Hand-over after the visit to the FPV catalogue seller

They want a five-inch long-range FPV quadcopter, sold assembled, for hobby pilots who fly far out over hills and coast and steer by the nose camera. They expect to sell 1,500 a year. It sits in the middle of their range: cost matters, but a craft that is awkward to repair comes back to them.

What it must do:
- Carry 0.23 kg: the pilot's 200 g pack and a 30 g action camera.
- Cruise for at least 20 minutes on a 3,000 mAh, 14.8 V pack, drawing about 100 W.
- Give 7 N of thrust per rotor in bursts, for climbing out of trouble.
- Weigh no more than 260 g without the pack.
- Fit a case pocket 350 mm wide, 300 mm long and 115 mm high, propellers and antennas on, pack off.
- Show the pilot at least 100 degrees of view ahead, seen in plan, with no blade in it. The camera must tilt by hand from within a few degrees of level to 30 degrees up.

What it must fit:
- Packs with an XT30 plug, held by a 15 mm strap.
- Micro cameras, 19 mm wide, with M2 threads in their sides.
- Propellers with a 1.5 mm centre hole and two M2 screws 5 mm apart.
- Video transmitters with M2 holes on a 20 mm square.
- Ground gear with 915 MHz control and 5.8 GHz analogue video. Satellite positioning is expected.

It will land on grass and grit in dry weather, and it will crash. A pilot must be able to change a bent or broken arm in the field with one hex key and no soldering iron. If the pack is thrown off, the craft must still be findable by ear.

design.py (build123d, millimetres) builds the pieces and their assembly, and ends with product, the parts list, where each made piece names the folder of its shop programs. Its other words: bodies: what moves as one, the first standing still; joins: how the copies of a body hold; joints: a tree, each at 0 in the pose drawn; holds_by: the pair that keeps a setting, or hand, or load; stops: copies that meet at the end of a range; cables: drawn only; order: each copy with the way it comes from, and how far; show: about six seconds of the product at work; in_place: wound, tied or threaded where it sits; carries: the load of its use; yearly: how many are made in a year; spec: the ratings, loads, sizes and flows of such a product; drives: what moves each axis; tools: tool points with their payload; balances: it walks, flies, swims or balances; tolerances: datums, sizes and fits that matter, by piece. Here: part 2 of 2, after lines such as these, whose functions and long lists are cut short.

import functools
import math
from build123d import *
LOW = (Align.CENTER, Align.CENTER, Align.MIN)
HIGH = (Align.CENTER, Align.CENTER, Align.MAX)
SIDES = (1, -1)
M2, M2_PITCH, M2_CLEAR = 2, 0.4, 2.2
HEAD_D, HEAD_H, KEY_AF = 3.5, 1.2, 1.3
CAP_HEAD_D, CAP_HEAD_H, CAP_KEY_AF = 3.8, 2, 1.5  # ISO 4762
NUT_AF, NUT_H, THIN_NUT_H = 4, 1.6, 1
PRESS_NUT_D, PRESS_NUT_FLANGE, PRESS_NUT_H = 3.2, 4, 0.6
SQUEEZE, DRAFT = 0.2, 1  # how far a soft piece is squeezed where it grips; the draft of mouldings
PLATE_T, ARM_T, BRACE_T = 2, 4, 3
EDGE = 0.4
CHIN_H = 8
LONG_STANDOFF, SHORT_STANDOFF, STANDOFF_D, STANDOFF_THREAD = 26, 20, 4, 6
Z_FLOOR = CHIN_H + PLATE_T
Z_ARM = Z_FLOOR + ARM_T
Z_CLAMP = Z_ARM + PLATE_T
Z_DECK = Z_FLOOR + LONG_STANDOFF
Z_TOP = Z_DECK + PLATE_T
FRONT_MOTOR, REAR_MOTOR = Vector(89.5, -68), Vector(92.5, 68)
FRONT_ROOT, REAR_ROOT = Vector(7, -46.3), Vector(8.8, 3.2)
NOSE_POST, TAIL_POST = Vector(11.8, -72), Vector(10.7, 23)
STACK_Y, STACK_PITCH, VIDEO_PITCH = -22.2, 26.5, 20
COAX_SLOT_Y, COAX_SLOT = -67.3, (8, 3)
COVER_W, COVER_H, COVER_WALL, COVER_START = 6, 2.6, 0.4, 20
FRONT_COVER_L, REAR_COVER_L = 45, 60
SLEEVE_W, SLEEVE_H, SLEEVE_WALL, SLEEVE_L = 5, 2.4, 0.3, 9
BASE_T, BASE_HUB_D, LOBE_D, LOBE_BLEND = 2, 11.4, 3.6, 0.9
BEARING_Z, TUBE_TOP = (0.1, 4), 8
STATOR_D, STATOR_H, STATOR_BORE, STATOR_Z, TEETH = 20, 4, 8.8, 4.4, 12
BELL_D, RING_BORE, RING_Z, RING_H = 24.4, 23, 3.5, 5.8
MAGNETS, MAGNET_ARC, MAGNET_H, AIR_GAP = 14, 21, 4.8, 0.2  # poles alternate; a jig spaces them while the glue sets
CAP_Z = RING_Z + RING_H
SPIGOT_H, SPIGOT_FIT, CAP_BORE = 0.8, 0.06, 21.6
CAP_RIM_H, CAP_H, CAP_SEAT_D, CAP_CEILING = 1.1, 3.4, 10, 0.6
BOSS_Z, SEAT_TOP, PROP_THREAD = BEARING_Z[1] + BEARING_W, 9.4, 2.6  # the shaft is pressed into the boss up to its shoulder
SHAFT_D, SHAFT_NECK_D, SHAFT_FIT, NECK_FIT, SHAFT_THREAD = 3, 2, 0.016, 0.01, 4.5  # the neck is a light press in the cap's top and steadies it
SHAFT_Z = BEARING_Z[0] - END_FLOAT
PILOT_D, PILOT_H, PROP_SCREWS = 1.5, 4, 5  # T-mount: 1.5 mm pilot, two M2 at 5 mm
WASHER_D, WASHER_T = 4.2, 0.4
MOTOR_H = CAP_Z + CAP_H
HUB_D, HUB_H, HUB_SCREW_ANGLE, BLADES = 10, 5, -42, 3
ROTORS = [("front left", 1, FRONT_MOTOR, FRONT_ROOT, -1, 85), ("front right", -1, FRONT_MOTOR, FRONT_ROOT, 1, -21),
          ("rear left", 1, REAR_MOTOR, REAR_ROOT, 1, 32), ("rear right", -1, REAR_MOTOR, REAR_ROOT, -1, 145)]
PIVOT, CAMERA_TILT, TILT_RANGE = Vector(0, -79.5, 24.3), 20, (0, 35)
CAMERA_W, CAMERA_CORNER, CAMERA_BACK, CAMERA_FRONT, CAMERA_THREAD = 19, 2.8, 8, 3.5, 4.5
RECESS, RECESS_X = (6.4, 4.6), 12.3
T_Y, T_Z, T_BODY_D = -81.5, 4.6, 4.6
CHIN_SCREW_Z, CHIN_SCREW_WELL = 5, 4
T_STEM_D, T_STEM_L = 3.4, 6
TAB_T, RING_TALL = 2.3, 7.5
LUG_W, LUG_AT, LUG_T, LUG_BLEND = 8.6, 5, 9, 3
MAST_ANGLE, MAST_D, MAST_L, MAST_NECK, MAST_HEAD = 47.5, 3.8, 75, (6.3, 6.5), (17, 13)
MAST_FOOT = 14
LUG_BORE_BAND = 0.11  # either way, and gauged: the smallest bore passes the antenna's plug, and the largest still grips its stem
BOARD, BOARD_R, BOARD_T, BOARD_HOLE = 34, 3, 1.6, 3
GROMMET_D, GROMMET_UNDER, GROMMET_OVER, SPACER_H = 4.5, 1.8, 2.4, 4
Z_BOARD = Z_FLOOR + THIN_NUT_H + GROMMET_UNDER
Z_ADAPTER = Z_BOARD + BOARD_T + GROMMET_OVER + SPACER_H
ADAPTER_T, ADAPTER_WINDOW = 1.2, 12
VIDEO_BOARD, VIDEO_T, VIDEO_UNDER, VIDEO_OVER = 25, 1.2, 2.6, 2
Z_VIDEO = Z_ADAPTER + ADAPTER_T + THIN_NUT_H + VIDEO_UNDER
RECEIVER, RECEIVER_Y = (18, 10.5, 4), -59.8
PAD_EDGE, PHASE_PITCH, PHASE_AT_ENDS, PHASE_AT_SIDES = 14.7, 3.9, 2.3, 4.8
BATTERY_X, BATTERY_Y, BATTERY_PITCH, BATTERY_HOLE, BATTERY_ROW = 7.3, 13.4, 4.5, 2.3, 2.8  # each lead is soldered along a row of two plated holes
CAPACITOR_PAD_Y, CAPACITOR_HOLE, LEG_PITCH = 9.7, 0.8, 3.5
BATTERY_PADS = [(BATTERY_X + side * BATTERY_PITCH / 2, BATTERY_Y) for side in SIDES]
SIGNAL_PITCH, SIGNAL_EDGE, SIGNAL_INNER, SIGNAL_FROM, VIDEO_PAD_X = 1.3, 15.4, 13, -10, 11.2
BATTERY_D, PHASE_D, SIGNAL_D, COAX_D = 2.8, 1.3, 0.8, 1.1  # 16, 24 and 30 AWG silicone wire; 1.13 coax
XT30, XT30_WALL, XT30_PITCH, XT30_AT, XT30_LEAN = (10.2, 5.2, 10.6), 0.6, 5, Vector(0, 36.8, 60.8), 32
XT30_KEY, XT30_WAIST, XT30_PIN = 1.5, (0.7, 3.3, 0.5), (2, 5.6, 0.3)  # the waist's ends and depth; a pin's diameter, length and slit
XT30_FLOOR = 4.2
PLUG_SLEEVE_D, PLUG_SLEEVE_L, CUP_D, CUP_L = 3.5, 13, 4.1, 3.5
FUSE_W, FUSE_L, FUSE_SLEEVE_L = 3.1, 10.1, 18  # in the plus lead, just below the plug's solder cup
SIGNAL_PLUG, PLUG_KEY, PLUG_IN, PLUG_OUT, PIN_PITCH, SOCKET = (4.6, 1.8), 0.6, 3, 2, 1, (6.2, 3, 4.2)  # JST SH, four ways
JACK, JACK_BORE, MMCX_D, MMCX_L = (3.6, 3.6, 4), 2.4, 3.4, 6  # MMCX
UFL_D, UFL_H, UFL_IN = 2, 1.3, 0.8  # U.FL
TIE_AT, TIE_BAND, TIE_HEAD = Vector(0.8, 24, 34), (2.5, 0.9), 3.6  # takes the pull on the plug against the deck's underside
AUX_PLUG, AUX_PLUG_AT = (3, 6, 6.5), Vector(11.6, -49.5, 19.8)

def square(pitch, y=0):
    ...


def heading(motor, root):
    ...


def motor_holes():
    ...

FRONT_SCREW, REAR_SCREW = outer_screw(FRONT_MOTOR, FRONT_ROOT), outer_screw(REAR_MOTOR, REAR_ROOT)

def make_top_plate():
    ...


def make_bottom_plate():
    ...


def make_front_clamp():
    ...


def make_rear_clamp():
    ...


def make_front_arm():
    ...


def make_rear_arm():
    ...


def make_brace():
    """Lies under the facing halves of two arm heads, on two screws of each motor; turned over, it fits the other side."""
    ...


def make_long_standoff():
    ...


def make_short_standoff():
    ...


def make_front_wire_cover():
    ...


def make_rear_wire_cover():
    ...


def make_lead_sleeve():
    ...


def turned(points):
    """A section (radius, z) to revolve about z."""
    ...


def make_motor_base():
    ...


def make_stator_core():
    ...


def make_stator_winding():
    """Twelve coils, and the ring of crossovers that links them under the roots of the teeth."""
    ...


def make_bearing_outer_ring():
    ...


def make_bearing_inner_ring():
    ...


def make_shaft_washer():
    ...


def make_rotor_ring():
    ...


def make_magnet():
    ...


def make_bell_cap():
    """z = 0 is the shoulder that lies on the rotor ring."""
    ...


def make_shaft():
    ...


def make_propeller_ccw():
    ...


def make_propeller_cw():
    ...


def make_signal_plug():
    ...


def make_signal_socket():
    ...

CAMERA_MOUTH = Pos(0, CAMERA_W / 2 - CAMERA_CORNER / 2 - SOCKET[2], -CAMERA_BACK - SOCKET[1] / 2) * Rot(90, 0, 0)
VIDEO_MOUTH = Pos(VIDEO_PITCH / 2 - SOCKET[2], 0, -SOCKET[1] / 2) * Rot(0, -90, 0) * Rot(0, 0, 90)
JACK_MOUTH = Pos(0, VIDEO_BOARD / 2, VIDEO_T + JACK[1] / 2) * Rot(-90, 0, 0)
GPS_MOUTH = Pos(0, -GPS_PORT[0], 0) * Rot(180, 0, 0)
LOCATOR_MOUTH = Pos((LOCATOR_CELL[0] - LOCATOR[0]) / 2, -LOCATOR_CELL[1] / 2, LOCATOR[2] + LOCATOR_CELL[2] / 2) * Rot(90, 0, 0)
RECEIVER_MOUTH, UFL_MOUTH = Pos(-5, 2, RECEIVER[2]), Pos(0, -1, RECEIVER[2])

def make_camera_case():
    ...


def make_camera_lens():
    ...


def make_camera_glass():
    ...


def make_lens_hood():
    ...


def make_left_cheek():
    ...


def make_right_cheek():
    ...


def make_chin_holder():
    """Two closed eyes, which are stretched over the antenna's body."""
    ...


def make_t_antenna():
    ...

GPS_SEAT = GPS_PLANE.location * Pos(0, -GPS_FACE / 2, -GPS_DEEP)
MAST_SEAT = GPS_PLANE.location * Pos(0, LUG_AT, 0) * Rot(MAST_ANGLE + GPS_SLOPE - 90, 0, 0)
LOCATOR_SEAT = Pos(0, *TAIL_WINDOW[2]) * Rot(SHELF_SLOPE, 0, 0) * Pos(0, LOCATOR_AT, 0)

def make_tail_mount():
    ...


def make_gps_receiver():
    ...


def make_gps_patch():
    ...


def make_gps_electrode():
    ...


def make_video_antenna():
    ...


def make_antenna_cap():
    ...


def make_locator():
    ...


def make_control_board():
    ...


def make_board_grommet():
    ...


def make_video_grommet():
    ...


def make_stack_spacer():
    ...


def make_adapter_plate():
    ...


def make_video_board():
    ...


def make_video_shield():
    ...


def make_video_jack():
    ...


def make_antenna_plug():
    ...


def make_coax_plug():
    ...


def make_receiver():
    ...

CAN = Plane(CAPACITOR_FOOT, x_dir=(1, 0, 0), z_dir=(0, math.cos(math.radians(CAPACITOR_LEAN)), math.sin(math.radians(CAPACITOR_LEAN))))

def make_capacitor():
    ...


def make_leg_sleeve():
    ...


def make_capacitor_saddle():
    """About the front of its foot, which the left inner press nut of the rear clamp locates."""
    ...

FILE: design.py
def make_battery_plug():
    """XT30 male: a keyed shroud with a waist to grip."""
    (width, depth, height), (lip, shoulder, inset) = XT30, XT30_WAIST
    with BuildSketch() as outline:
        Rectangle(width, depth)
        chamfer(outline.vertices().group_by(Axis.X)[0], XT30_KEY)
    with BuildPart() as plug:
        extrude(outline.sketch, lip)
        extrude(Plane.XY.offset(shoulder) * outline.sketch, height - shoulder)
        with BuildSketch():
            offset(outline.sketch, -inset)
        extrude(amount=shoulder)
        with BuildSketch(Plane.XY.offset(XT30_FLOOR)):
            offset(outline.sketch, -XT30_WALL)
        extrude(amount=height, mode=Mode.SUBTRACT)
    return plug.part


def make_plug_pin():
    across, length, slit = XT30_PIN
    with BuildPart() as pin:
        Cylinder(across / 2, length, align=LOW)
        fillet(pin.edges().sort_by(Axis.Z)[-1], EDGE)
        with Locations((0, 0, length)), PolarLocations(0, 2, angular_range=180):
            Box(2 * across, slit, length / 2, align=HIGH, mode=Mode.SUBTRACT)
    return pin.part


def make_plug_sleeve():
    """Shrunk over the lead and the plug's solder cup."""
    cup = PLUG_SLEEVE_L - CUP_L
    with BuildPart() as sleeve:
        revolve(turned([(BATTERY_D / 2, 0), (PLUG_SLEEVE_D / 2, 0), (PLUG_SLEEVE_D / 2, cup - CUP_L / 2), (CUP_D / 2, cup), (CUP_D / 2, PLUG_SLEEVE_L),
                        (BATTERY_D / 2, PLUG_SLEEVE_L)]), Axis.Z)
    return sleeve.part


def make_fuse():
    """A square fuse, with the stub of lead that joins it to the plug's solder cup."""
    with BuildPart() as fuse:
        Box(FUSE_W, FUSE_W, FUSE_L, align=LOW)
        with Locations((0, 0, FUSE_L)):
            Cylinder(BATTERY_D / 2, CUP_L, align=LOW)
    return fuse.part


def make_fuse_sleeve():
    """Shrunk over the end of the plus lead, the fuse and the plug's solder cup."""
    cup, across = FUSE_SLEEVE_L - CUP_L, FUSE_W + 2 * SLEEVE_WALL
    with BuildPart() as sleeve:
        Cylinder(PLUG_SLEEVE_D / 2, FUSE_SLEEVE_L, align=LOW)
        with Locations((0, 0, cup - FUSE_L - SLEEVE_WALL)):
            Box(across, across, FUSE_L + 2 * SLEEVE_WALL, align=LOW)
        with Locations((0, 0, cup)):
            Cylinder(CUP_D / 2, CUP_L, align=LOW)
        Hole(BATTERY_D / 2)
        with Locations((0, 0, cup - FUSE_L)):
            Box(FUSE_W, FUSE_W, FUSE_L, align=LOW, mode=Mode.SUBTRACT)
    return sleeve.part


def make_lead_tie():
    width, thick = TIE_BAND
    with BuildPart() as tie:
        with BuildSketch():
            SlotCenterToCenter(BATTERY_D, BATTERY_D + 2 * thick)
            SlotCenterToCenter(BATTERY_D, BATTERY_D, mode=Mode.SUBTRACT)
        extrude(amount=width / 2, both=True)
        with Locations((0, -(BATTERY_D + thick + TIE_HEAD) / 2, 0)):
            Box(TIE_HEAD, TIE_HEAD, TIE_HEAD)
    return tie.part


def make_camera_power_plug():
    with BuildPart() as plug:
        Box(*AUX_PLUG, align=LOW)
        with Locations((AUX_PLUG[0] / 2, 0, 0)):
            Box(0.8, AUX_PLUG[1] - 1.4, AUX_PLUG[2] - 1, align=LOW, mode=Mode.SUBTRACT)
    return plug.part


# Fasteners

@functools.cache
def make_screw(length):
    with BuildPart() as screw:
        with BuildSketch(Plane.XZ):
            with BuildLine():
                Polyline((KEY_AF * 0.65, HEAD_H), (0, HEAD_H), (0, -length), (M2 / 2 - 0.2, -length), (M2 / 2, 0.2 - length), (M2 / 2, 0), (HEAD_D / 2, 0), (HEAD_D / 2, 0.25))
                RadiusArc((HEAD_D / 2, 0.25), (KEY_AF * 0.65, HEAD_H), -HEAD_D / 2)
            make_face()
        revolve(axis=Axis.Z)
        with BuildSketch(Plane.XY.offset(HEAD_H)):
            RegularPolygon(KEY_AF / 2, 6, major_radius=False)
        extrude(amount=-0.9, mode=Mode.SUBTRACT)
    return screw.part


def make_cap_screw(length):
    with BuildPart() as screw:
        Cylinder(CAP_HEAD_D / 2, CAP_HEAD_H, align=LOW)
        Cylinder(M2 / 2, length, align=HIGH)
        chamfer([screw.edges().filter_by(GeomType.CIRCLE).sort_by(Axis.Z)[k] for k in (0, -1)], 0.2)
        with BuildSketch(Plane.XY.offset(CAP_HEAD_H)):
            RegularPolygon(CAP_KEY_AF / 2, 6, major_radius=False)
        extrude(amount=-1.1, mode=Mode.SUBTRACT)
    return screw.part


def make_nut(height):
    with BuildPart() as nut:
        with BuildSketch():
            RegularPolygon(NUT_AF / 2, 6, major_radius=False)
        extrude(amount=height)
        Hole(M2 / 2)
    return nut.part


def make_press_nut():
    with BuildPart() as nut:
        Cylinder(PRESS_NUT_FLANGE / 2, PRESS_NUT_H, align=LOW)
        Cylinder((PRESS_NUT_D + 0.04) / 2, PLATE_T - 0.2, align=HIGH)
        Hole(M2 / 2)
    return nut.part


# Places

FLIP = Rot(180, 0, 0)
MOTORS = [Pos(side * motor.X, motor.Y, Z_ARM) * Rot(0, 0, 90 - side * (90 - heading(motor, root))) for _, side, motor, root, _, _ in ROTORS]
PROPELLERS = [Pos(place.position) * Pos(0, 0, MOTOR_H) * Rot(0, 0, rotor[5]) for place, rotor in zip(MOTORS, ROTORS)]
BELLS = [place * Pos(0, 0, -MOTOR_H) * Rot(0, 0, rotor[4] * HUB_SCREW_ANGLE) for place, rotor in zip(PROPELLERS, ROTORS)]
# Under each motor, the two holes that face the brace come first
MOTOR_SCREWS = [sorted((place * hole for hole in motor_holes().local_locations), key=lambda hole: abs(hole.position.Y)) for place in MOTORS]
CAMERA = Pos(PIVOT) * Rot(90 - CAMERA_TILT, 0, 0)
TAIL = Pos(0, TAIL_POST.Y, Z_FLOOR)
PLUG = Pos(XT30_AT) * Rot(-XT30_LEAN, 0, 0)
BRACE_AT = (FRONT_MOTOR + REAR_MOTOR) / 2
STACK, VIDEO_STACK = square(STACK_PITCH, STACK_Y), square(VIDEO_PITCH, STACK_Y)
CONTROL, VIDEO, RECEIVER_SEAT = Pos(0, STACK_Y, Z_BOARD), Pos(0, STACK_Y, Z_VIDEO), Pos(0, RECEIVER_Y, Z_FLOOR)
MOUTHS = {"camera": CAMERA * CAMERA_MOUTH, "receiver": RECEIVER_SEAT * RECEIVER_MOUTH, "GPS": TAIL * GPS_SEAT * GPS_MOUTH,
          "locator": TAIL * LOCATOR_SEAT * LOCATOR_MOUTH, "transmitter": VIDEO * VIDEO_MOUTH}


def pair(point, z):
    """The left and the right place."""
    return [Pos(side * point.X, point.Y, z) for side in SIDES]


def nut_places(corners, z):
    """With a flat toward the middle of the stack."""
    return [Pos(x, y, z) * Rot(0, 0, math.copysign(15, x * (y - STACK_Y))) for x, y in corners]


# Solder pads of the control board, from its middle: one motor to each edge, signal leads at the front, the right and the left
EDGES = [(Vector(0, -1), Vector(1, 0), PHASE_AT_ENDS), (Vector(-1, 0), Vector(0, 1), PHASE_AT_SIDES),
         (Vector(1, 0), Vector(0, -1), PHASE_AT_SIDES), (Vector(0, 1), Vector(-1, 0), PHASE_AT_ENDS)]
PHASE_PADS = [[tuple(out * PAD_EDGE + along * (middle + k * PHASE_PITCH))[:2] for k in (-1, 0, 1)] for out, along, middle in EDGES]
FRONT_PADS = [(SIGNAL_FROM + k * SIGNAL_PITCH, -SIGNAL_EDGE) for k in range(5)][::-1]
RECEIVER_PADS = [(SIGNAL_FROM + k * SIGNAL_PITCH, -SIGNAL_INNER) for k in range(4)][::-1]
RIGHT_PADS = [(-SIGNAL_EDGE, SIGNAL_FROM + k * SIGNAL_PITCH) for k in range(7)][::-1]
VIDEO_PADS = [(VIDEO_PAD_X, SIGNAL_FROM + k * SIGNAL_PITCH) for k in range(1, 5)][::-1]
RED, BLACK, YELLOW, WHITE = "#d8281e rubber", "black rubber", "#e8c020 rubber", "white rubber"


def at(place, x=0, y=0, z=0):
    return (place * Pos(x, y, z)).position


def on_pad(pad, d):
    return Vector(pad[0], STACK_Y + pad[1], Z_BOARD + BOARD_T + d / 2)


def tangents(points):
    """At each inner point, that of the arc through it and its neighbours."""
    ways = [b - a for a, b in zip(points, points[1:])]
    return [way.normalized() for way in (ways[0], *[a / a.length ** 2 + b / b.length ** 2 for a, b in zip(ways, ways[1:])], ways[-1])]


def lead(d, finish, points, first="frame"):
    points = [Vector(p) for p in points]
    return {"d": d, "finish": finish, "through": [[first if k == 0 else "frame", [round(v, 2) for v in p], [round(v, 3) for v in way]]
                                                 for k, (p, way) in enumerate(zip(points, tangents(points)))]}


def motor_leads(place, cover, route, pads, approach=()):
    """Three leads side by side: out of the winding, through sleeve and cover, and along the route to their pads, each by way of its pad's approach."""
    spine = [at(place, -7.5, 0, BASE_T + 0.4), at(place, SLEEVE_L - COVER_START + 0.5, 0, COVER_H / 2), at(place, -COVER_START + SLEEVE_L / 2, 0, COVER_H / 2),
             at(place, -COVER_START - 2, 0, COVER_H / 2), at(place, 3 - COVER_START - cover, 0, COVER_H / 2), at(place, -COVER_START - cover, 0, COVER_H / 2), *map(Vector, route)]
    across = [way.cross(Vector(0, 0, 1)).normalized() * PHASE_D * 1.02 for way in tangents(spine)]
    ends = [[on_pad(pad, PHASE_D) + Vector(step) for step in (*approach, (0, 0, 0))] for pad in pads]
    return [lead(PHASE_D, BLACK, [*[p + side * k for p, side in zip(spine, across)], *end]) for k, end in zip((-1, 0, 1), ends)]


def loom(finishes, ends, route, pads, first="frame"):
    """Signal leads, twisted together between their unit and their pads."""
    spine, leads = [Vector(p) for p in route], []
    for k, (finish, end, pad) in enumerate(zip(finishes, ends, pads)):
        turns = [Plane(p, x_dir=way.cross(Vector(0, 0, 1)), z_dir=way).location * Rot(0, 0, 360 * k / len(pads) + 80 * i) for i, (p, way) in enumerate(zip(spine, tangents(spine)))]
        leads.append(lead(SIGNAL_D, finish, [end, *[at(turn, 0.7 * SIGNAL_D) for turn in turns], on_pad(pad, SIGNAL_D)], first))
    return leads


def to_plug(side, sleeve, end):
    """Up through the tie and the deck's notch, then through its sleeve."""
    return [*[TIE_AT + Vector(side * BATTERY_D / 2, 0, z) for z in (-1.5, 1.5)], *[at(PLUG, side * XT30_PITCH / 2, 0, z) for z in (-sleeve, 1 - sleeve, end)]]


def row(place, count, pitch):
    return [at(place, (k - (count - 1) / 2) * pitch) for k in range(count)]


def pins(unit):
    return row(MOUTHS[unit] * Pos(0, 0, PLUG_OUT), 4, PIN_PITCH)


def way_out(place):
    return at(place, z=1) - at(place)


def copies(name, *numbers):
    return [f"{name}-{k}" for k in numbers]


def put(names, way=None, travel=20):
    step = {"put": [names] if isinstance(names, str) else names}
    return step if way is None else {**step, "from": [round(v, 4) for v in way], "travel": travel}


def magnets(motor):
    return copies("Magnet", *range((motor - 1) * MAGNETS + 1, motor * MAGNETS + 1))


def motor_steps(k):
    bell = {"group": f"bell {k}", "steps": [put(f"Bell cap-{k}"), put(f"Shaft-{k}", DOWN), put(f"Rotor ring-{k}", DOWN), put(magnets(k), DOWN)]}
    return [bell, {"group": f"motor {k}", "steps": [
        put(f"Motor base-{k}"), put([f"Bearing outer ring-{2 * k - 1}", f"Bearing inner ring-{2 * k - 1}"], DOWN),
        put([f"Bearing outer ring-{2 * k}", f"Bearing inner ring-{2 * k}"], UP), put([f"Stator core-{k}", f"Stator winding-{k}"], UP),
        put(f"@bell {k}", UP), put(f"Shaft washer-{k}", DOWN), put(f"Shaft screw-{k}", DOWN)]}]


def made(name, material, finish, **more):
    return {name: {"folder": name.lower().replace(" ", "_"), "material": material, "finish": finish, **more}}


def bought(name, sold_as, material, finish, grams, **more):
    return {name: {"bought": sold_as, "material": material, "finish": finish, "grams": grams, **more}}


def thread(male, start, end):
    return {"male": male, "d": M2, "pitch": M2_PITCH, "from": list(start), "to": list(end)}


def screw(name, length):
    return bought(name, f"button head socket screw M2x{length} with nylon locking patch", "stainless steel 304", "stainless steel", round(0.06 + 0.02 * length, 2),
                  threads=[thread(True, (0, 0, 0), (0, 0, -length))])


def tapped_both_ends(length):
    return [thread(False, (0, 0, 0), (0, 0, STANDOFF_THREAD)), thread(False, (0, 0, length), (0, 0, length - STANDOFF_THREAD))]


UP, DOWN, AFT, FOUR = (0, 0, 1), (0, 0, -1), (0, 1, 0), (1, 2, 3, 4)
PROPELLER_NAMES = ["Propeller CW-1", "Propeller CCW-1", "Propeller CCW-2", "Propeller CW-2"]
ARM_NAMES = [*copies("Front arm", 1, 2), *copies("Rear arm", 1, 2)]
COVER_NAMES = [*copies("Front wire cover", 1, 2), *copies("Rear wire cover", 1, 2)]
FRAME = "aluminium 7075-T6"
BUMPER = "TPU"  # 95 Shore A; chin and cheeks are moulded
PRINTED = "PA12"  # tough in every direction
BLADE = "PA6"  # nylon fills the thin trailing edges
STATOR = "wound stator 2004, 12 slots, 2550 rpm/V, 16.8 V 19 A"
CAMERA_UNIT = "analog FPV camera, micro 19 mm, 2.1 mm lens, 5 V 0.2 A"
VIDEO_UNIT = "5.8 GHz video transmitter 600 mW, 7 to 26 V 0.3 A, 20 x 20"
ANTENNA_UNIT = "5.8 GHz RHCP antenna on a long sleeved stem, MMCX"
PIGTAIL = "XT30 male plug, 30 A, on 16 AWG leads with heat-shrink sleeves and a 40 A 32 V fuse in the plus lead"
CAPACITOR = "low-ESR electrolytic capacitor 220 uF 35 V, 8 x 14, with formed and sleeved legs"
GPS_UNIT = "GPS module with 18 mm ceramic patch, 5 V 0.05 A"


if __name__ == "__main__":
    front_arm, rear_arm, brace = make_front_arm(), make_rear_arm(), make_brace()
    long_standoff, short_standoff, press_nut, nylon_nut = make_long_standoff(), make_short_standoff(), make_press_nut(), make_nut(NUT_H)
    thin_nut, signal_plug, leg_sleeve, plug_pin = make_nut(THIN_NUT_H), make_signal_plug(), make_leg_sleeve(), make_plug_pin()
    front_cover, rear_cover, sleeve = make_front_wire_cover(), make_rear_wire_cover(), make_lead_sleeve()
    base, core, winding = make_motor_base(), make_stator_core(), make_stator_winding()
    outer_ring, inner_ring, washer = make_bearing_outer_ring(), make_bearing_inner_ring(), make_shaft_washer()
    cap, rotor_ring, magnet, shaft = make_bell_cap(), make_rotor_ring(), make_magnet(), make_shaft()
    ccw, cw = make_propeller_ccw(), make_propeller_cw()
    board_grommet, video_grommet, spacer = make_board_grommet(), make_video_grommet(), make_stack_spacer()
    screw_4, screw_6, screw_7, screw_9, screw_10, screw_12 = map(make_screw, (4, 6, 7, 9, 10, 12))
    stack_screw, plug_sleeve = make_cap_screw(16), make_plug_sleeve()
    cover_seat = Pos(-COVER_START, 0, COVER_H / 2) * Rot(0, 0, 180)
    assembly = Compound(children=[
        Location((0, 0, CHIN_H)) * make_bottom_plate(),  # Bottom plate-1
        Location((0, 0, Z_DECK)) * make_top_plate(),  # Top plate-1
        Location((0, 0, Z_ARM)) * make_front_clamp(),  # Front clamp-1
        Location((0, 0, Z_ARM)) * make_rear_clamp(),  # Rear clamp-1
        *[place * Pos(0, 0, -ARM_T) * front_arm for place in MOTORS[:2]],  # Front arm
        *[place * Pos(0, 0, -ARM_T) * rear_arm for place in MOTORS[2:]],  # Rear arm
        Location((BRACE_AT.X, BRACE_AT.Y, Z_FLOOR - BRACE_T)) * brace,  # Brace-1
        Location((-BRACE_AT.X, BRACE_AT.Y, Z_FLOOR), (0, 180, 0)) * brace,  # Brace-2
        *[place * press_nut for point in (FRONT_SCREW, REAR_SCREW, REAR_ROOT) for place in pair(point, Z_CLAMP)],  # Press nut
        *[place * FLIP * screw_9 for point in (FRONT_SCREW, REAR_SCREW, REAR_ROOT) for place in pair(point, CHIN_H)],  # Arm screw
        *[place * FLIP * screw_12 for place in pair(FRONT_ROOT, CHIN_H)],  # Root screw
        *[place * short_standoff for place in pair(FRONT_ROOT, Z_CLAMP)],  # Short standoff
        *[place * long_standoff for point in (NOSE_POST, TAIL_POST) for place in pair(point, Z_FLOOR)],  # Long standoff
        *[place * screw_6 for point in (NOSE_POST, FRONT_ROOT) for place in pair(point, Z_TOP)],  # Deck screw
        *[place * FLIP * screw_9 for place in pair(NOSE_POST, CHIN_SCREW_Z)],  # Chin screw
        *[place * screw_9 for place in pair(TAIL_POST, Z_TOP + TAB_T)],  # Tail screw

        *[place * FLIP * screw_6 for place in pair(TAIL_POST, CHIN_H)],  # Keel screw
        *[place * cover_seat * front_cover for place in MOTORS[:2]],  # Front wire cover
        *[place * cover_seat * rear_cover for place in MOTORS[2:]],  # Rear wire cover
        *[place * Pos(0.2 - COVER_START, 0, SLEEVE_H / 2) * sleeve for place in MOTORS],  # Lead sleeve
        *[place * base for place in MOTORS],  # Motor base
        *[place * Pos(0, 0, STATOR_Z) * core for place in MOTORS],  # Stator core
        *[place * Pos(0, 0, STATOR_Z) * winding for place in MOTORS],  # Stator winding
        *[place * Pos(0, 0, z) * outer_ring for place in MOTORS for z in BEARING_Z],  # Bearing outer ring
        *[place * Pos(0, 0, z) * inner_ring for place in BELLS for z in BEARING_Z],  # Bearing inner ring
        *[place * Pos(0, 0, SHAFT_Z) * shaft for place in BELLS],  # Shaft
        *[place * Pos(0, 0, SHAFT_Z - WASHER_T) * washer for place in BELLS],  # Shaft washer
        *[place * Pos(0, 0, SHAFT_Z - WASHER_T) * FLIP * screw_4 for place in BELLS],  # Shaft screw
        *[place * Pos(0, 0, CAP_Z) * cap for place in BELLS],  # Bell cap
        *[place * Pos(0, 0, RING_Z) * rotor_ring for place in BELLS],  # Rotor ring
        *[place * Pos(0, 0, CAP_Z - SPIGOT_H - MAGNET_H) * Rot(0, 0, k * 360 / MAGNETS) * magnet for place in BELLS for k in range(MAGNETS)],  # Magnet
        *[hole * Pos(0, 0, -ARM_T - BRACE_T) * FLIP * screw_9 for holes in MOTOR_SCREWS for hole in holes[:2]],  # Brace screw
        *[hole * Pos(0, 0, -ARM_T) * FLIP * screw_6 for holes in MOTOR_SCREWS for hole in holes[2:]],  # Motor screw
        *[place * ccw for place in PROPELLERS[1:3]],  # Propeller CCW
        *[place * cw for place in PROPELLERS[::3]],  # Propeller CW
        *[place * Pos(side * PROP_SCREWS / 2, 0, MOTOR_H + HUB_H) * screw_7 for place in BELLS for side in SIDES],  # Propeller screw
        CONTROL * make_control_board(),  # Control board-1
        CONTROL * make_capacitor(),  # Capacitor-1
        *[CONTROL * Pos(side * LEG_PITCH / 2, 0, 0) * leg_sleeve for side in SIDES],  # Leg sleeve
        Location((BATTERY_X, 0, Z_CLAMP)) * make_capacitor_saddle(),  # Capacitor saddle-1
        *[place * thin_nut for place in (*nut_places(STACK, Z_FLOOR), *nut_places(VIDEO_STACK, Z_ADAPTER + ADAPTER_T))],  # Foot nut
        *[Pos(x, y, Z_BOARD - GROMMET_UNDER) * board_grommet for x, y in STACK],  # Board grommet
        *[Pos(x, y, Z_ADAPTER - SPACER_H) * spacer for x, y in STACK],  # Stack spacer
        *[Pos(x, y, CHIN_H) * FLIP * stack_screw for x, y in STACK],  # Stack screw
        Location((0, STACK_Y, Z_ADAPTER)) * make_adapter_plate(),  # Adapter plate-1
        *[place * nylon_nut for place in nut_places(STACK, Z_ADAPTER + ADAPTER_T)],  # Stack nut
        *[Pos(x, y, Z_ADAPTER) * FLIP * screw_10 for x, y in VIDEO_STACK],  # Video screw
        *[Pos(x, y, Z_VIDEO - VIDEO_UNDER) * video_grommet for x, y in VIDEO_STACK],  # Video grommet
        *[place * nylon_nut for place in nut_places(VIDEO_STACK, Z_VIDEO + VIDEO_T + VIDEO_OVER)],  # Video nut
        VIDEO * make_video_board(),  # Video board-1
        VIDEO * make_video_shield(),  # Video shield-1
        VIDEO * VIDEO_MOUTH * make_signal_socket(),  # Video socket-1
        VIDEO * JACK_MOUTH * make_video_jack(),  # Video jack-1
        VIDEO * JACK_MOUTH * make_antenna_plug(),  # Antenna plug-1
        RECEIVER_SEAT * make_receiver(),  # Receiver-1
        RECEIVER_SEAT * UFL_MOUTH * make_coax_plug(),  # Coax plug-1
        *[mouth * signal_plug for mouth in MOUTHS.values()],  # Signal plug
        Location((NOSE_POST.X, NOSE_POST.Y, Z_FLOOR)) * make_left_cheek(),  # Left cheek-1
        Location((-NOSE_POST.X, NOSE_POST.Y, Z_FLOOR)) * make_right_cheek(),  # Right cheek-1
        CAMERA * make_camera_case(),  # Camera case-1
        CAMERA * make_camera_lens(),  # Camera lens-1
        CAMERA * make_camera_glass(),  # Camera glass-1
        CAMERA * make_lens_hood(),  # Lens hood-1
        *[CAMERA * Rot(0, side * 90, 0) * Pos(0, 0, RECESS_X) * screw_6 for side in SIDES],  # Camera screw
        Location((0, 0, 0)) * make_chin_holder(),  # Chin holder-1
        Location((0, T_Y, T_Z)) * make_t_antenna(),  # T antenna-1
        TAIL * make_tail_mount(),  # Tail mount-1
        TAIL * GPS_SEAT * make_gps_receiver(),  # GPS receiver-1
        TAIL * GPS_SEAT * make_gps_patch(),  # GPS patch-1
        TAIL * GPS_SEAT * make_gps_electrode(),  # GPS electrode-1
        TAIL * MAST_SEAT * make_video_antenna(),  # Video antenna-1
        TAIL * MAST_SEAT * make_antenna_cap(),  # Antenna cap-1
        TAIL * LOCATOR_SEAT * make_locator(),  # Locator-1
        PLUG * make_battery_plug(),  # Battery plug-1
        *[PLUG * Pos(side * XT30_PITCH / 2, 0, XT30_FLOOR) * plug_pin for side in SIDES],  # Plug pin
        PLUG * Pos(XT30_PITCH / 2, 0, -CUP_L - FUSE_L) * make_fuse(),  # Fuse-1
        PLUG * Pos(XT30_PITCH / 2, 0, -FUSE_SLEEVE_L) * make_fuse_sleeve(),  # Plus sleeve-1
        PLUG * Pos(-XT30_PITCH / 2, 0, -PLUG_SLEEVE_L) * plug_sleeve,  # Minus sleeve-1
        Location(TIE_AT) * make_lead_tie(),  # Lead tie-1
        Location(AUX_PLUG_AT) * make_camera_power_plug(),  # Camera power plug-1
    ])

product = {
    "name": "Five-inch long-range FPV quadcopter",
    "yearly": 1500,
    "pieces": {
        **{name: piece for plate in ("Bottom plate", "Top plate", "Front clamp", "Rear clamp", "Front arm", "Rear arm", "Brace")
           for name, piece in made(plate, FRAME, "#262628 anodised").items()},
        **made("Long standoff", "aluminium 6061-T6", "black anodised", threads=tapped_both_ends(LONG_STANDOFF)),
        **made("Short standoff", "aluminium 6061-T6", "black anodised", threads=tapped_both_ends(SHORT_STANDOFF)),
        **made("Front wire cover", "PVC", "#68645f plastic"), **made("Rear wire cover", "PVC", "#68645f plastic"),
        **made("Motor base", "aluminium 6061-T6", "aluminium",
               threads=[thread(False, at(hole), at(hole, z=BASE_T)) for hole in motor_holes().local_locations]),
        **made("Bell cap", "aluminium 7075-T6", "#2482a4 anodised",
               threads=[thread(False, (side * PROP_SCREWS / 2, 0, CAP_H), (side * PROP_SCREWS / 2, 0, CAP_H - PROP_THREAD)) for side in SIDES]),
        **made("Rotor ring", "free-cutting steel 11SMnPb30", "nickel"),
        **made("Shaft", "stainless steel 420", "stainless steel", threads=[thread(False, (0, 0, 0), (0, 0, SHAFT_THREAD))]),
        **made("Propeller CW", BLADE, "#a9a4a8 plastic"), **made("Propeller CCW", BLADE, "#a9a4a8 plastic"),
        **made("Left cheek", BUMPER, "#202022 plastic"), **made("Right cheek", BUMPER, "#202022 plastic"), **made("Lens hood", PRINTED, "#202022 plastic"),
        **made("Chin holder", BUMPER, "#202022 plastic"), **made("Tail mount", PRINTED, "#202022 plastic"), **made("Capacitor saddle", PRINTED, "#202022 plastic"),
        **made("Control board", "FR4", "black plastic"), **made("Adapter plate", "PC", "clear"),
        **bought("Stator core", STATOR, "electrical steel", "#4a5a4c paint", 4),
        **bought("Stator winding", STATOR, "copper", "copper", 2.9),
        **bought("Magnet", "N52SH neodymium arc magnet 4.8 x 4 x 0.9", "neodymium", "nickel", 0.12),
        "Bearing outer ring": {"bought": "BEARING 683"}, "Bearing inner ring": {"bought": "BEARING 683"},  # shielded
        **bought("Shaft washer", "brass shim washer 2.2 x 4.2 x 0.4", "brass C260", "brass", 0.03),
        **bought("Lead sleeve", "heat-shrink sleeve 4 mm, 9 long", "rubber", "black rubber", 0.06),
        **bought("Press nut", "knurled press-in nut M2 for 2 mm plate", "stainless steel 304", "stainless steel", 0.12,
                 threads=[thread(False, (0, 0, PRESS_NUT_H), (0, 0, 0.2 - PLATE_T))]),
        **{name: piece for nut in ("Stack nut", "Video nut") for name, piece in
           bought(nut, "nylon hexagon nut M2", "PA6", "black plastic", 0.02, threads=[thread(False, (0, 0, 0), (0, 0, NUT_H))]).items()},
        **screw("Shaft screw", 4), **screw("Deck screw", 6), **screw("Keel screw", 6), **screw("Motor screw", 6), **screw("Camera screw", 6),
        **screw("Propeller screw", 7), **screw("Arm screw", 9), **screw("Brace screw", 9), **screw("Chin screw", 9), **screw("Tail screw", 9),
        **screw("Video screw", 10), **screw("Root screw", 12), "Foot nut": {"bought": "ISO4035 M2", "finish": "blackened steel"},
        **bought("Stack screw", "cap head socket screw M2x16 with nylon locking patch", "stainless steel 304", "stainless steel", 0.48,
                 threads=[thread(True, (0, 0, 0), (0, 0, -16))]),
        **bought("Board grommet", "M2 silicone damping grommet for a 3 mm hole, 1.6 board", "silicone", "#c8382a rubber", 0.09),
        **bought("Video grommet", "M2 silicone damping grommet for a 3 mm hole, 1.2 board", "silicone", "#c8382a rubber", 0.09),
        **bought("Stack spacer", "knurled aluminium spacer 4.5 x 4, tapped M2", "aluminium 6061-T6", "#c8382a anodised", 0.14,
                 threads=[thread(False, (0, 0, 0), (0, 0, SPACER_H))]),
        **bought("Capacitor", CAPACITOR, "aluminium", "black plastic", 1.2), **bought("Leg sleeve", CAPACITOR, "PTFE", "black plastic", 0.02),
        **bought("Video board", VIDEO_UNIT, "FR4", "#6b5c34 plastic", 3), **bought("Video shield", VIDEO_UNIT, "steel", "black plastic", 1.2),
        **bought("Video socket", VIDEO_UNIT, "PA6", "white plastic", 0.1), **bought("Video jack", VIDEO_UNIT, "brass C360", "brass", 0.3),
        **bought("Signal plug", "JST SH plug, four ways, 1 A, on 30 AWG leads", "PA6", "white plastic", 0.04),
        **bought("Antenna plug", "MMCX plug, 50 ohm, on 1.13 coax", "brass C360", "brass", 0.3),
        **bought("Coax plug", "U.FL plug, 50 ohm, on 1.13 coax", "phosphor bronze", "brass", 0.03),
        **bought("Receiver", "915 MHz radio receiver in a sleeve, 5 V 0.1 A", "FR4", "black plastic", 1.5),
        **bought("Camera case", CAMERA_UNIT, "aluminium", "#2a2a2e paint", 3.6,
                 threads=[thread(False, (side * CAMERA_W / 2, 0, 0), (side * (CAMERA_W / 2 - CAMERA_THREAD), 0, 0)) for side in SIDES]),
        **bought("Camera lens", CAMERA_UNIT, "ABS", "#303034 plastic", 1.9), **bought("Camera glass", CAMERA_UNIT, "glass", "#0c0c14 plastic", 0.4),
        **bought("GPS receiver", GPS_UNIT, "FR4", "#14183c plastic", 2), **bought("GPS patch", GPS_UNIT, "ceramic", "#b88468 plastic", 5),
        **bought("GPS electrode", GPS_UNIT, "silver", "#ece4dc paint", 0.1),
        **bought("Locator", "self-powered locator buzzer with protected lithium cell, 5 V 0.1 A", "FR4", "black plastic", 3),
        **bought("T antenna", "915 MHz T dipole antenna, U.FL", "TPE", "black plastic", 3.4),
        **bought("Video antenna", ANTENNA_UNIT, "TPE", "#2c2c30 plastic", 3), **bought("Antenna cap", ANTENNA_UNIT, "ABS", "#2c2c30 plastic", 2),
        **bought("Battery plug", PIGTAIL, "PA6", "#f2c21c plastic", 0.4), **bought("Plug pin", PIGTAIL, "brass C360", "brass", 0.13),
        **bought("Fuse", PIGTAIL, "ceramic", "white plastic", 0.4),
        **bought("Plus sleeve", PIGTAIL, "rubber", "#e0453a rubber", 0.08),
        **bought("Minus sleeve", PIGTAIL, "rubber", BLACK, 0.06),
        **bought("Lead tie", "nylon cable tie 2.5 mm, 80 N", "PA6", "black plastic", 0.08),
        **bought("Camera power plug", "2-pin 2 mm wire plug, 2 A", "PA6", "white plastic", 0.15),
    },
    "bodies": {
        "frame": [],
        **{f"{rotor[0]} rotor": [f"Bell cap-{k}", f"Rotor ring-{k}", f"Shaft-{k}", f"Shaft washer-{k}", f"Shaft screw-{k}", propeller, *magnets(k),
                                 *copies("Bearing inner ring", 2 * k - 1, 2 * k), *copies("Propeller screw", 2 * k - 1, 2 * k)]
           for k, rotor, propeller in zip(FOUR, ROTORS, PROPELLER_NAMES)},
        "camera": ["Camera case-1", "Camera lens-1", "Camera glass-1", "Signal plug-1", "Lens hood-1", *copies("Camera screw", 1, 2)],
    },
    "joins": [
        *[join for k in FOUR for join in (
            [f"Bearing outer ring-{2 * k - 1}", f"Motor base-{k}", "press"], [f"Bearing outer ring-{2 * k}", f"Motor base-{k}", "press"],
            [f"Stator core-{k}", f"Motor base-{k}", "glue"], [f"Shaft-{k}", f"Bell cap-{k}", "press"], [f"Rotor ring-{k}", f"Bell cap-{k}", "press"],  # shaft and ring are bonded as well
            *[[name, f"Rotor ring-{k}", "glue"] for name in magnets(k)])],
        *[[f"Press nut-{k}", "Front clamp-1" if k < 3 else "Rear clamp-1", "press"] for k in range(1, 7)],
        ["Capacitor-1", "Control board-1", "solder"], ["Video antenna-1", "Tail mount-1", "press"], ["T antenna-1", "Chin holder-1", "press"],
        ["Left cheek-1", "Long standoff-1", "press"], ["Right cheek-1", "Long standoff-2", "press"], ["Capacitor-1", "Capacitor saddle-1", "glue"],
        *[[f"Signal plug-{k}", socket, "press"] for k, socket in enumerate(("Camera case-1", "Receiver-1", "GPS receiver-1", "Locator-1", "Video socket-1"), 1)],
        ["Antenna plug-1", "Video jack-1", "press"], ["Coax plug-1", "Receiver-1", "press"],
        # These are stuck on with double-sided tape, and peel off for repair
        *[[cover, name, "glue"] for cover, name in zip(COVER_NAMES, ARM_NAMES)],
        ["Receiver-1", "Bottom plate-1", "glue"], ["Locator-1", "Tail mount-1", "glue"], ["GPS receiver-1", "Tail mount-1", "glue"],
        ["Capacitor saddle-1", "Rear clamp-1", "glue"],
        # The camera is sold with its lens screwed in on M12 x 0.5 and locked, and its glass held by a ring
        ["Camera lens-1", "Camera case-1", "glue"], ["Camera glass-1", "Camera lens-1", "glue"],
    ],
    "joints": [
        *[{"name": rotor[0], "type": "hinge", "on": "frame", "moves": f"{rotor[0]} rotor", "at": list(at(place, z=STATOR_Z)), "axis": [0, 0, 1]}
          for rotor, place in zip(ROTORS, MOTORS)],
        {"name": "camera tilt", "type": "hinge", "on": "frame", "moves": "camera", "at": list(PIVOT), "axis": [-1, 0, 0],
         "range": [angle - CAMERA_TILT for angle in TILT_RANGE], "holds_by": ["Lens hood-1", "Left cheek-1"]},
    ],
    "stops": [{"joint": "camera tilt", "at": angle - CAMERA_TILT, "between": ["Lens hood-1", "Left cheek-1"]} for angle in TILT_RANGE],
    # 3.7 mN m/A: 9.5 A lasting, and 19 A peak for 7 N of thrust at 22,000 rpm; 26,000 rpm in fast flight; a loaded hover takes 8,800 rpm
    "drives": [{"joint": rotor[0], "by": [f"Stator core-{k}", f"Rotor ring-{k}"], "rated": 0.035, "peak": 0.07, "speed": 156000, "brake": False}
               for k, rotor in zip(FOUR, ROTORS)],
    # The deck carries the 200 g pack and a 30 g action camera
    "tools": [{"on": "Top plate-1", "at": [0, STACK_Y, Z_TOP], "payload_kg": 0.23}],
    "balances": True,
    # VBAT, 14.8 V (16.8 full), 7 A cruising and 76 A at the motors' peak: the pack, strapped on by the pilot, through the XT30 and two 16 AWG leads
    #   to the control board, with a 40 A fuse in the plus lead behind the plug. The flight processor reads the shunt, and after 2 s above the plug's 30 A it limits the throttle to that.
    #   VBAT feeds four bridges (35 A switches, on copper for 19 A each), each with three 24 AWG leads to its motor; the video transmitter (0.3 A);
    #   and the action camera's plug (0.5 A).
    # 5 V, 1 A, from the board's step-down converter: camera (supply, ground, video) and locator (supply, ground, trigger).
    # 4.5 V, 0.45 A, through a diode from the 5 V rail or from USB: receiver and GPS (supply, ground, serial pair), and the 3.3 V regulator.
    # 3.3 V, 0.3 A: flight processor, inertial sensor, overlay chip, current amplifier and the four motor processors.
    # Battery and signal leads are soldered to the board before it goes in, and end in keyed plugs at their units; the motors' leads are soldered in place.
    # The motors have no brakes or encoders; the bridges sense back-EMF. The radio's arming switch and failsafe stop them, and the XT30 isolates.
    "cables": [
        lead(BATTERY_D, RED, [on_pad(BATTERY_PADS[0], BATTERY_D), (10, -4.6, 16), (12.6, 2.1, 18.2), (12.5, 9.5, 18), (4, 23, 24.4), *to_plug(1, FUSE_SLEEVE_L, -CUP_L - FUSE_L)]),
        lead(BATTERY_D, BLACK, [on_pad(BATTERY_PADS[1], BATTERY_D), (4.3, -4.6, 16), (1.2, 1, 17.6), (-1.3, 8.5, 17.8), (-1, 23.4, 27.7), *to_plug(-1, PLUG_SLEEVE_L, 0)]),
        *motor_leads(MOTORS[0], FRONT_COVER_L, [(20.5, -49, 17.5), (14, -44.5, 17.9), (7.5, -40.8, 16.8)], PHASE_PADS[0]),
        *motor_leads(MOTORS[1], FRONT_COVER_L, [(-21.9, -48, 16.9), (-20.3, -41, 16.6), (-20.3, -32.1, 14.3), (-19.3, -24, 15.2)], PHASE_PADS[1][::-1]),
        *motor_leads(MOTORS[2], REAR_COVER_L, [(24, 13.7, 16.5), (21.2, 6.1, 16.4), (24.2, -3, 12.3), (18.7, -13.5, 9.7), (18.5, -14.9, 10.3)], PHASE_PADS[2],
                     [(2.1, 1.7, -0.1)]),  # under the USB plug
        *motor_leads(MOTORS[3], REAR_COVER_L, [(-22, 13.5, 17.4), (-13, 6.5, 18), (-6, -1, 17.4)], PHASE_PADS[3][::-1]),
        *loom((RED, BLACK), row(Pos(AUX_PLUG_AT + Vector(0, 0, AUX_PLUG[2])) * Rot(0, 0, 90), 2, 2),
              [(11.3, -49.9, 30), (5.6, -53.3, 33.6), (2.2, -52.8, 27.5), (1.7, -46.9, 21.1), (-2.5, -41.5, 17.3)], FRONT_PADS[:2]),
        *loom((RED, BLACK, YELLOW), pins("camera"),
              [(0.5, -69.4, 19.8), (3.5, -66, 17.6), (6, -61, 17.8), (5, -56, 18.5), (0, -49, 18.2), (-5, -41.5, 17.3)], FRONT_PADS[2:], "camera"),
        *loom((RED, BLACK, YELLOW, WHITE), pins("receiver"), [(-4.8, -56.8, 19), (-3.2, -52.5, 20.8), (-2.8, -47, 20.2), (-5, -41, 18.5)], RECEIVER_PADS),
        *loom((RED, BLACK, YELLOW, WHITE), pins("GPS"),
              [at(MOUTHS["GPS"], -1, 0, 5.5), (-5.5, 23, 30), (-8.5, 15, 25), (-9, 4, 22.5), (-7, -6, 19.3), (-8, -14, 18.7), (-11.5, -22.5, 18.2)], RIGHT_PADS[:4]),
        *loom((RED, BLACK, YELLOW), pins("locator"),
              [(-4.4, 21, 19), (-3.5, 15, 19.8), (-4, 5, 20.6), (-3.5, -6, 19), (-4.5, -17, 18.8), (-11, -28, 17.5)], RIGHT_PADS[4:]),
        *loom((RED, BLACK, YELLOW, WHITE), pins("transmitter"), [(0.6, -21.8, 23.8), (-2.4, -22.9, 20.2), (1.7, -27.5, 17.6), (7, -28.6, 17.2)], VIDEO_PADS),
        lead(COAX_D, BLACK, [(0, T_Y + T_STEM_L, T_Z), (0, -71, 5.2), (0, COAX_SLOT_Y, 9), (0, -66.3, 13), at(RECEIVER_SEAT * UFL_MOUTH, 0, -UFL_D, UFL_H / 2)]),
        lead(COAX_D, BLACK, [at(TAIL * MAST_SEAT, z=-MAST_FOOT), at(TAIL * MAST_SEAT, z=-MAST_FOOT - 1.5), (-1, 39, 12.6), (-4, 28, 12.8), (-6, 19, 13.5), (-6.6, 12, 19.5),
                             (-4.5, 5, 26), *[at(VIDEO * JACK_MOUTH, z=MMCX_L + z) for z in (1.5, 0)]]),
    ],
    "order": [
        *[step for k in FOUR for step in motor_steps(k)],
        {"group": "front clamp", "steps": [put("Front clamp-1"), put(copies("Press nut", 1, 2), UP)]},
        {"group": "rear clamp", "steps": [put("Rear clamp-1"), put(copies("Press nut", 3, 4, 5, 6), UP)]},
        {"group": "control board", "steps": [put("Control board-1"), put(copies("Board grommet", *FOUR), UP),
                                             put(["Battery plug-1", *copies("Plug pin", 1, 2), "Fuse-1", "Plus sleeve-1", "Minus sleeve-1"], UP),
                                             put(["Capacitor-1", *copies("Leg sleeve", 1, 2)], UP), put("Capacitor saddle-1", CAN.z_dir)]},
        {"group": "transmitter", "steps": [put(["Video board-1", "Video shield-1", "Video socket-1", "Video jack-1"]), put(copies("Video grommet", *FOUR), UP),
                                           put("Signal plug-5", way_out(MOUTHS["transmitter"]))]},
        {"group": "video deck", "steps": [put("Adapter plate-1"), put(copies("Video screw", *FOUR), DOWN), put(copies("Foot nut", 5, 6, 7, 8), UP)]},
        {"group": "chin", "steps": [put("Chin holder-1"), {**put("T antenna-1"), "in_place": "threaded"}]},
        {"group": "camera", "steps": [put(["Camera case-1", "Camera lens-1", "Camera glass-1"]), put("Lens hood-1", way_out(CAMERA)),
                                      put("Signal plug-1", way_out(MOUTHS["camera"]))]},
        {"group": "nose", "steps": [put("@camera"), put("Left cheek-1", (1, 0, 0)), put("Right cheek-1", (-1, 0, 0)),
                                    put("Camera screw-1", (1, 0, 0)), put("Camera screw-2", (-1, 0, 0))]},
        {"group": "GPS", "steps": [put(["GPS receiver-1", "GPS patch-1", "GPS electrode-1"]), put("Signal plug-3", way_out(MOUTHS["GPS"]))]},
        {"group": "locator", "steps": [put("Locator-1"), put("Signal plug-4", way_out(MOUTHS["locator"]))]},
        {"group": "tail", "steps": [put("Tail mount-1"), put("@locator", (1, 0, 0), 30), put("@GPS", way_out(GPS_SEAT)),
                                    put(["Video antenna-1", "Antenna cap-1"], way_out(MAST_SEAT)), put(copies("Long standoff", 3, 4), DOWN, 30)]},
        put("Bottom plate-1"), put(copies("Stack screw", *FOUR), DOWN), put(copies("Foot nut", *FOUR), UP),
        put(ARM_NAMES, UP), put("@front clamp", UP), put("@rear clamp", UP), put(copies("Arm screw", *range(1, 7)), DOWN),
        put(copies("Root screw", 1, 2), DOWN), put(copies("Short standoff", 1, 2), UP),
        put(COVER_NAMES, UP), put(copies("Lead sleeve", *FOUR), UP), *[put(f"@motor {k}", UP) for k in FOUR], put(copies("Motor screw", *range(1, 9)), DOWN),
        put(copies("Brace", 1, 2), DOWN), put(copies("Brace screw", *range(1, 9)), DOWN),
        put("@control board", UP, 30), {**put("Lead tie-1"), "in_place": "tied"}, put("Camera power plug-1", UP), put("Receiver-1", UP), put("Signal plug-2", UP),
        put(copies("Stack spacer", *FOUR), UP), put("@video deck", UP), put(copies("Stack nut", *FOUR), UP), put("@transmitter", UP), put(copies("Video nut", *FOUR), UP),
        put("@chin", DOWN), put("Coax plug-1", UP), put(copies("Chin screw", 1, 2), DOWN), put(copies("Long standoff", 1, 2), UP), put("@nose", UP, 35),
        put("Antenna plug-1", AFT, 8), put("Top plate-1", UP, 10), put(copies("Deck screw", *FOUR), UP),
        put("@tail", AFT), put(copies("Keel screw", 1, 2), DOWN), put(copies("Tail screw", 1, 2), UP),
        put(PROPELLER_NAMES, UP), put(copies("Propeller screw", *range(1, 9)), UP),
    ],
    "show": [
        {"move": {"camera tilt": TILT_RANGE[0] - CAMERA_TILT}, "seconds": 0.7},
        {"move": {"camera tilt": 10}, "seconds": 0.9},
        *[{"move": {rotor[0]: rotor[4] * 360 * (front if rotor[2].Y < 0 else rear) for rotor in ROTORS}, "seconds": seconds, "steady": True}
          for front, rear, seconds in ((1, 1, 1), (5, 5, 1.6), (9, 11, 1.8))],
    ],
    "tolerances": {"Tail mount": {"features": [{"at": list(at(MAST_SEAT, z=-LUG_T / 2)), "d": MAST_D - SQUEEZE, "size": [-LUG_BORE_BAND, LUG_BORE_BAND]}]}},
    "carries": [{"on": ["Top plate-1"], "newtons": 15}],  # pack and action camera at full thrust: 14 N at 6.2 g, rounded up
    "spec": {
        "grams": 214, "volts": 14.8, "watts": 100,  # without the pack; power when cruising
        "loads": [{"on": f"Motor base-{k}", "newtons": 7, "way": [0, 0, 1], "at": list(at(place))} for k, place in zip(FOUR, MOTORS)],
    },
}
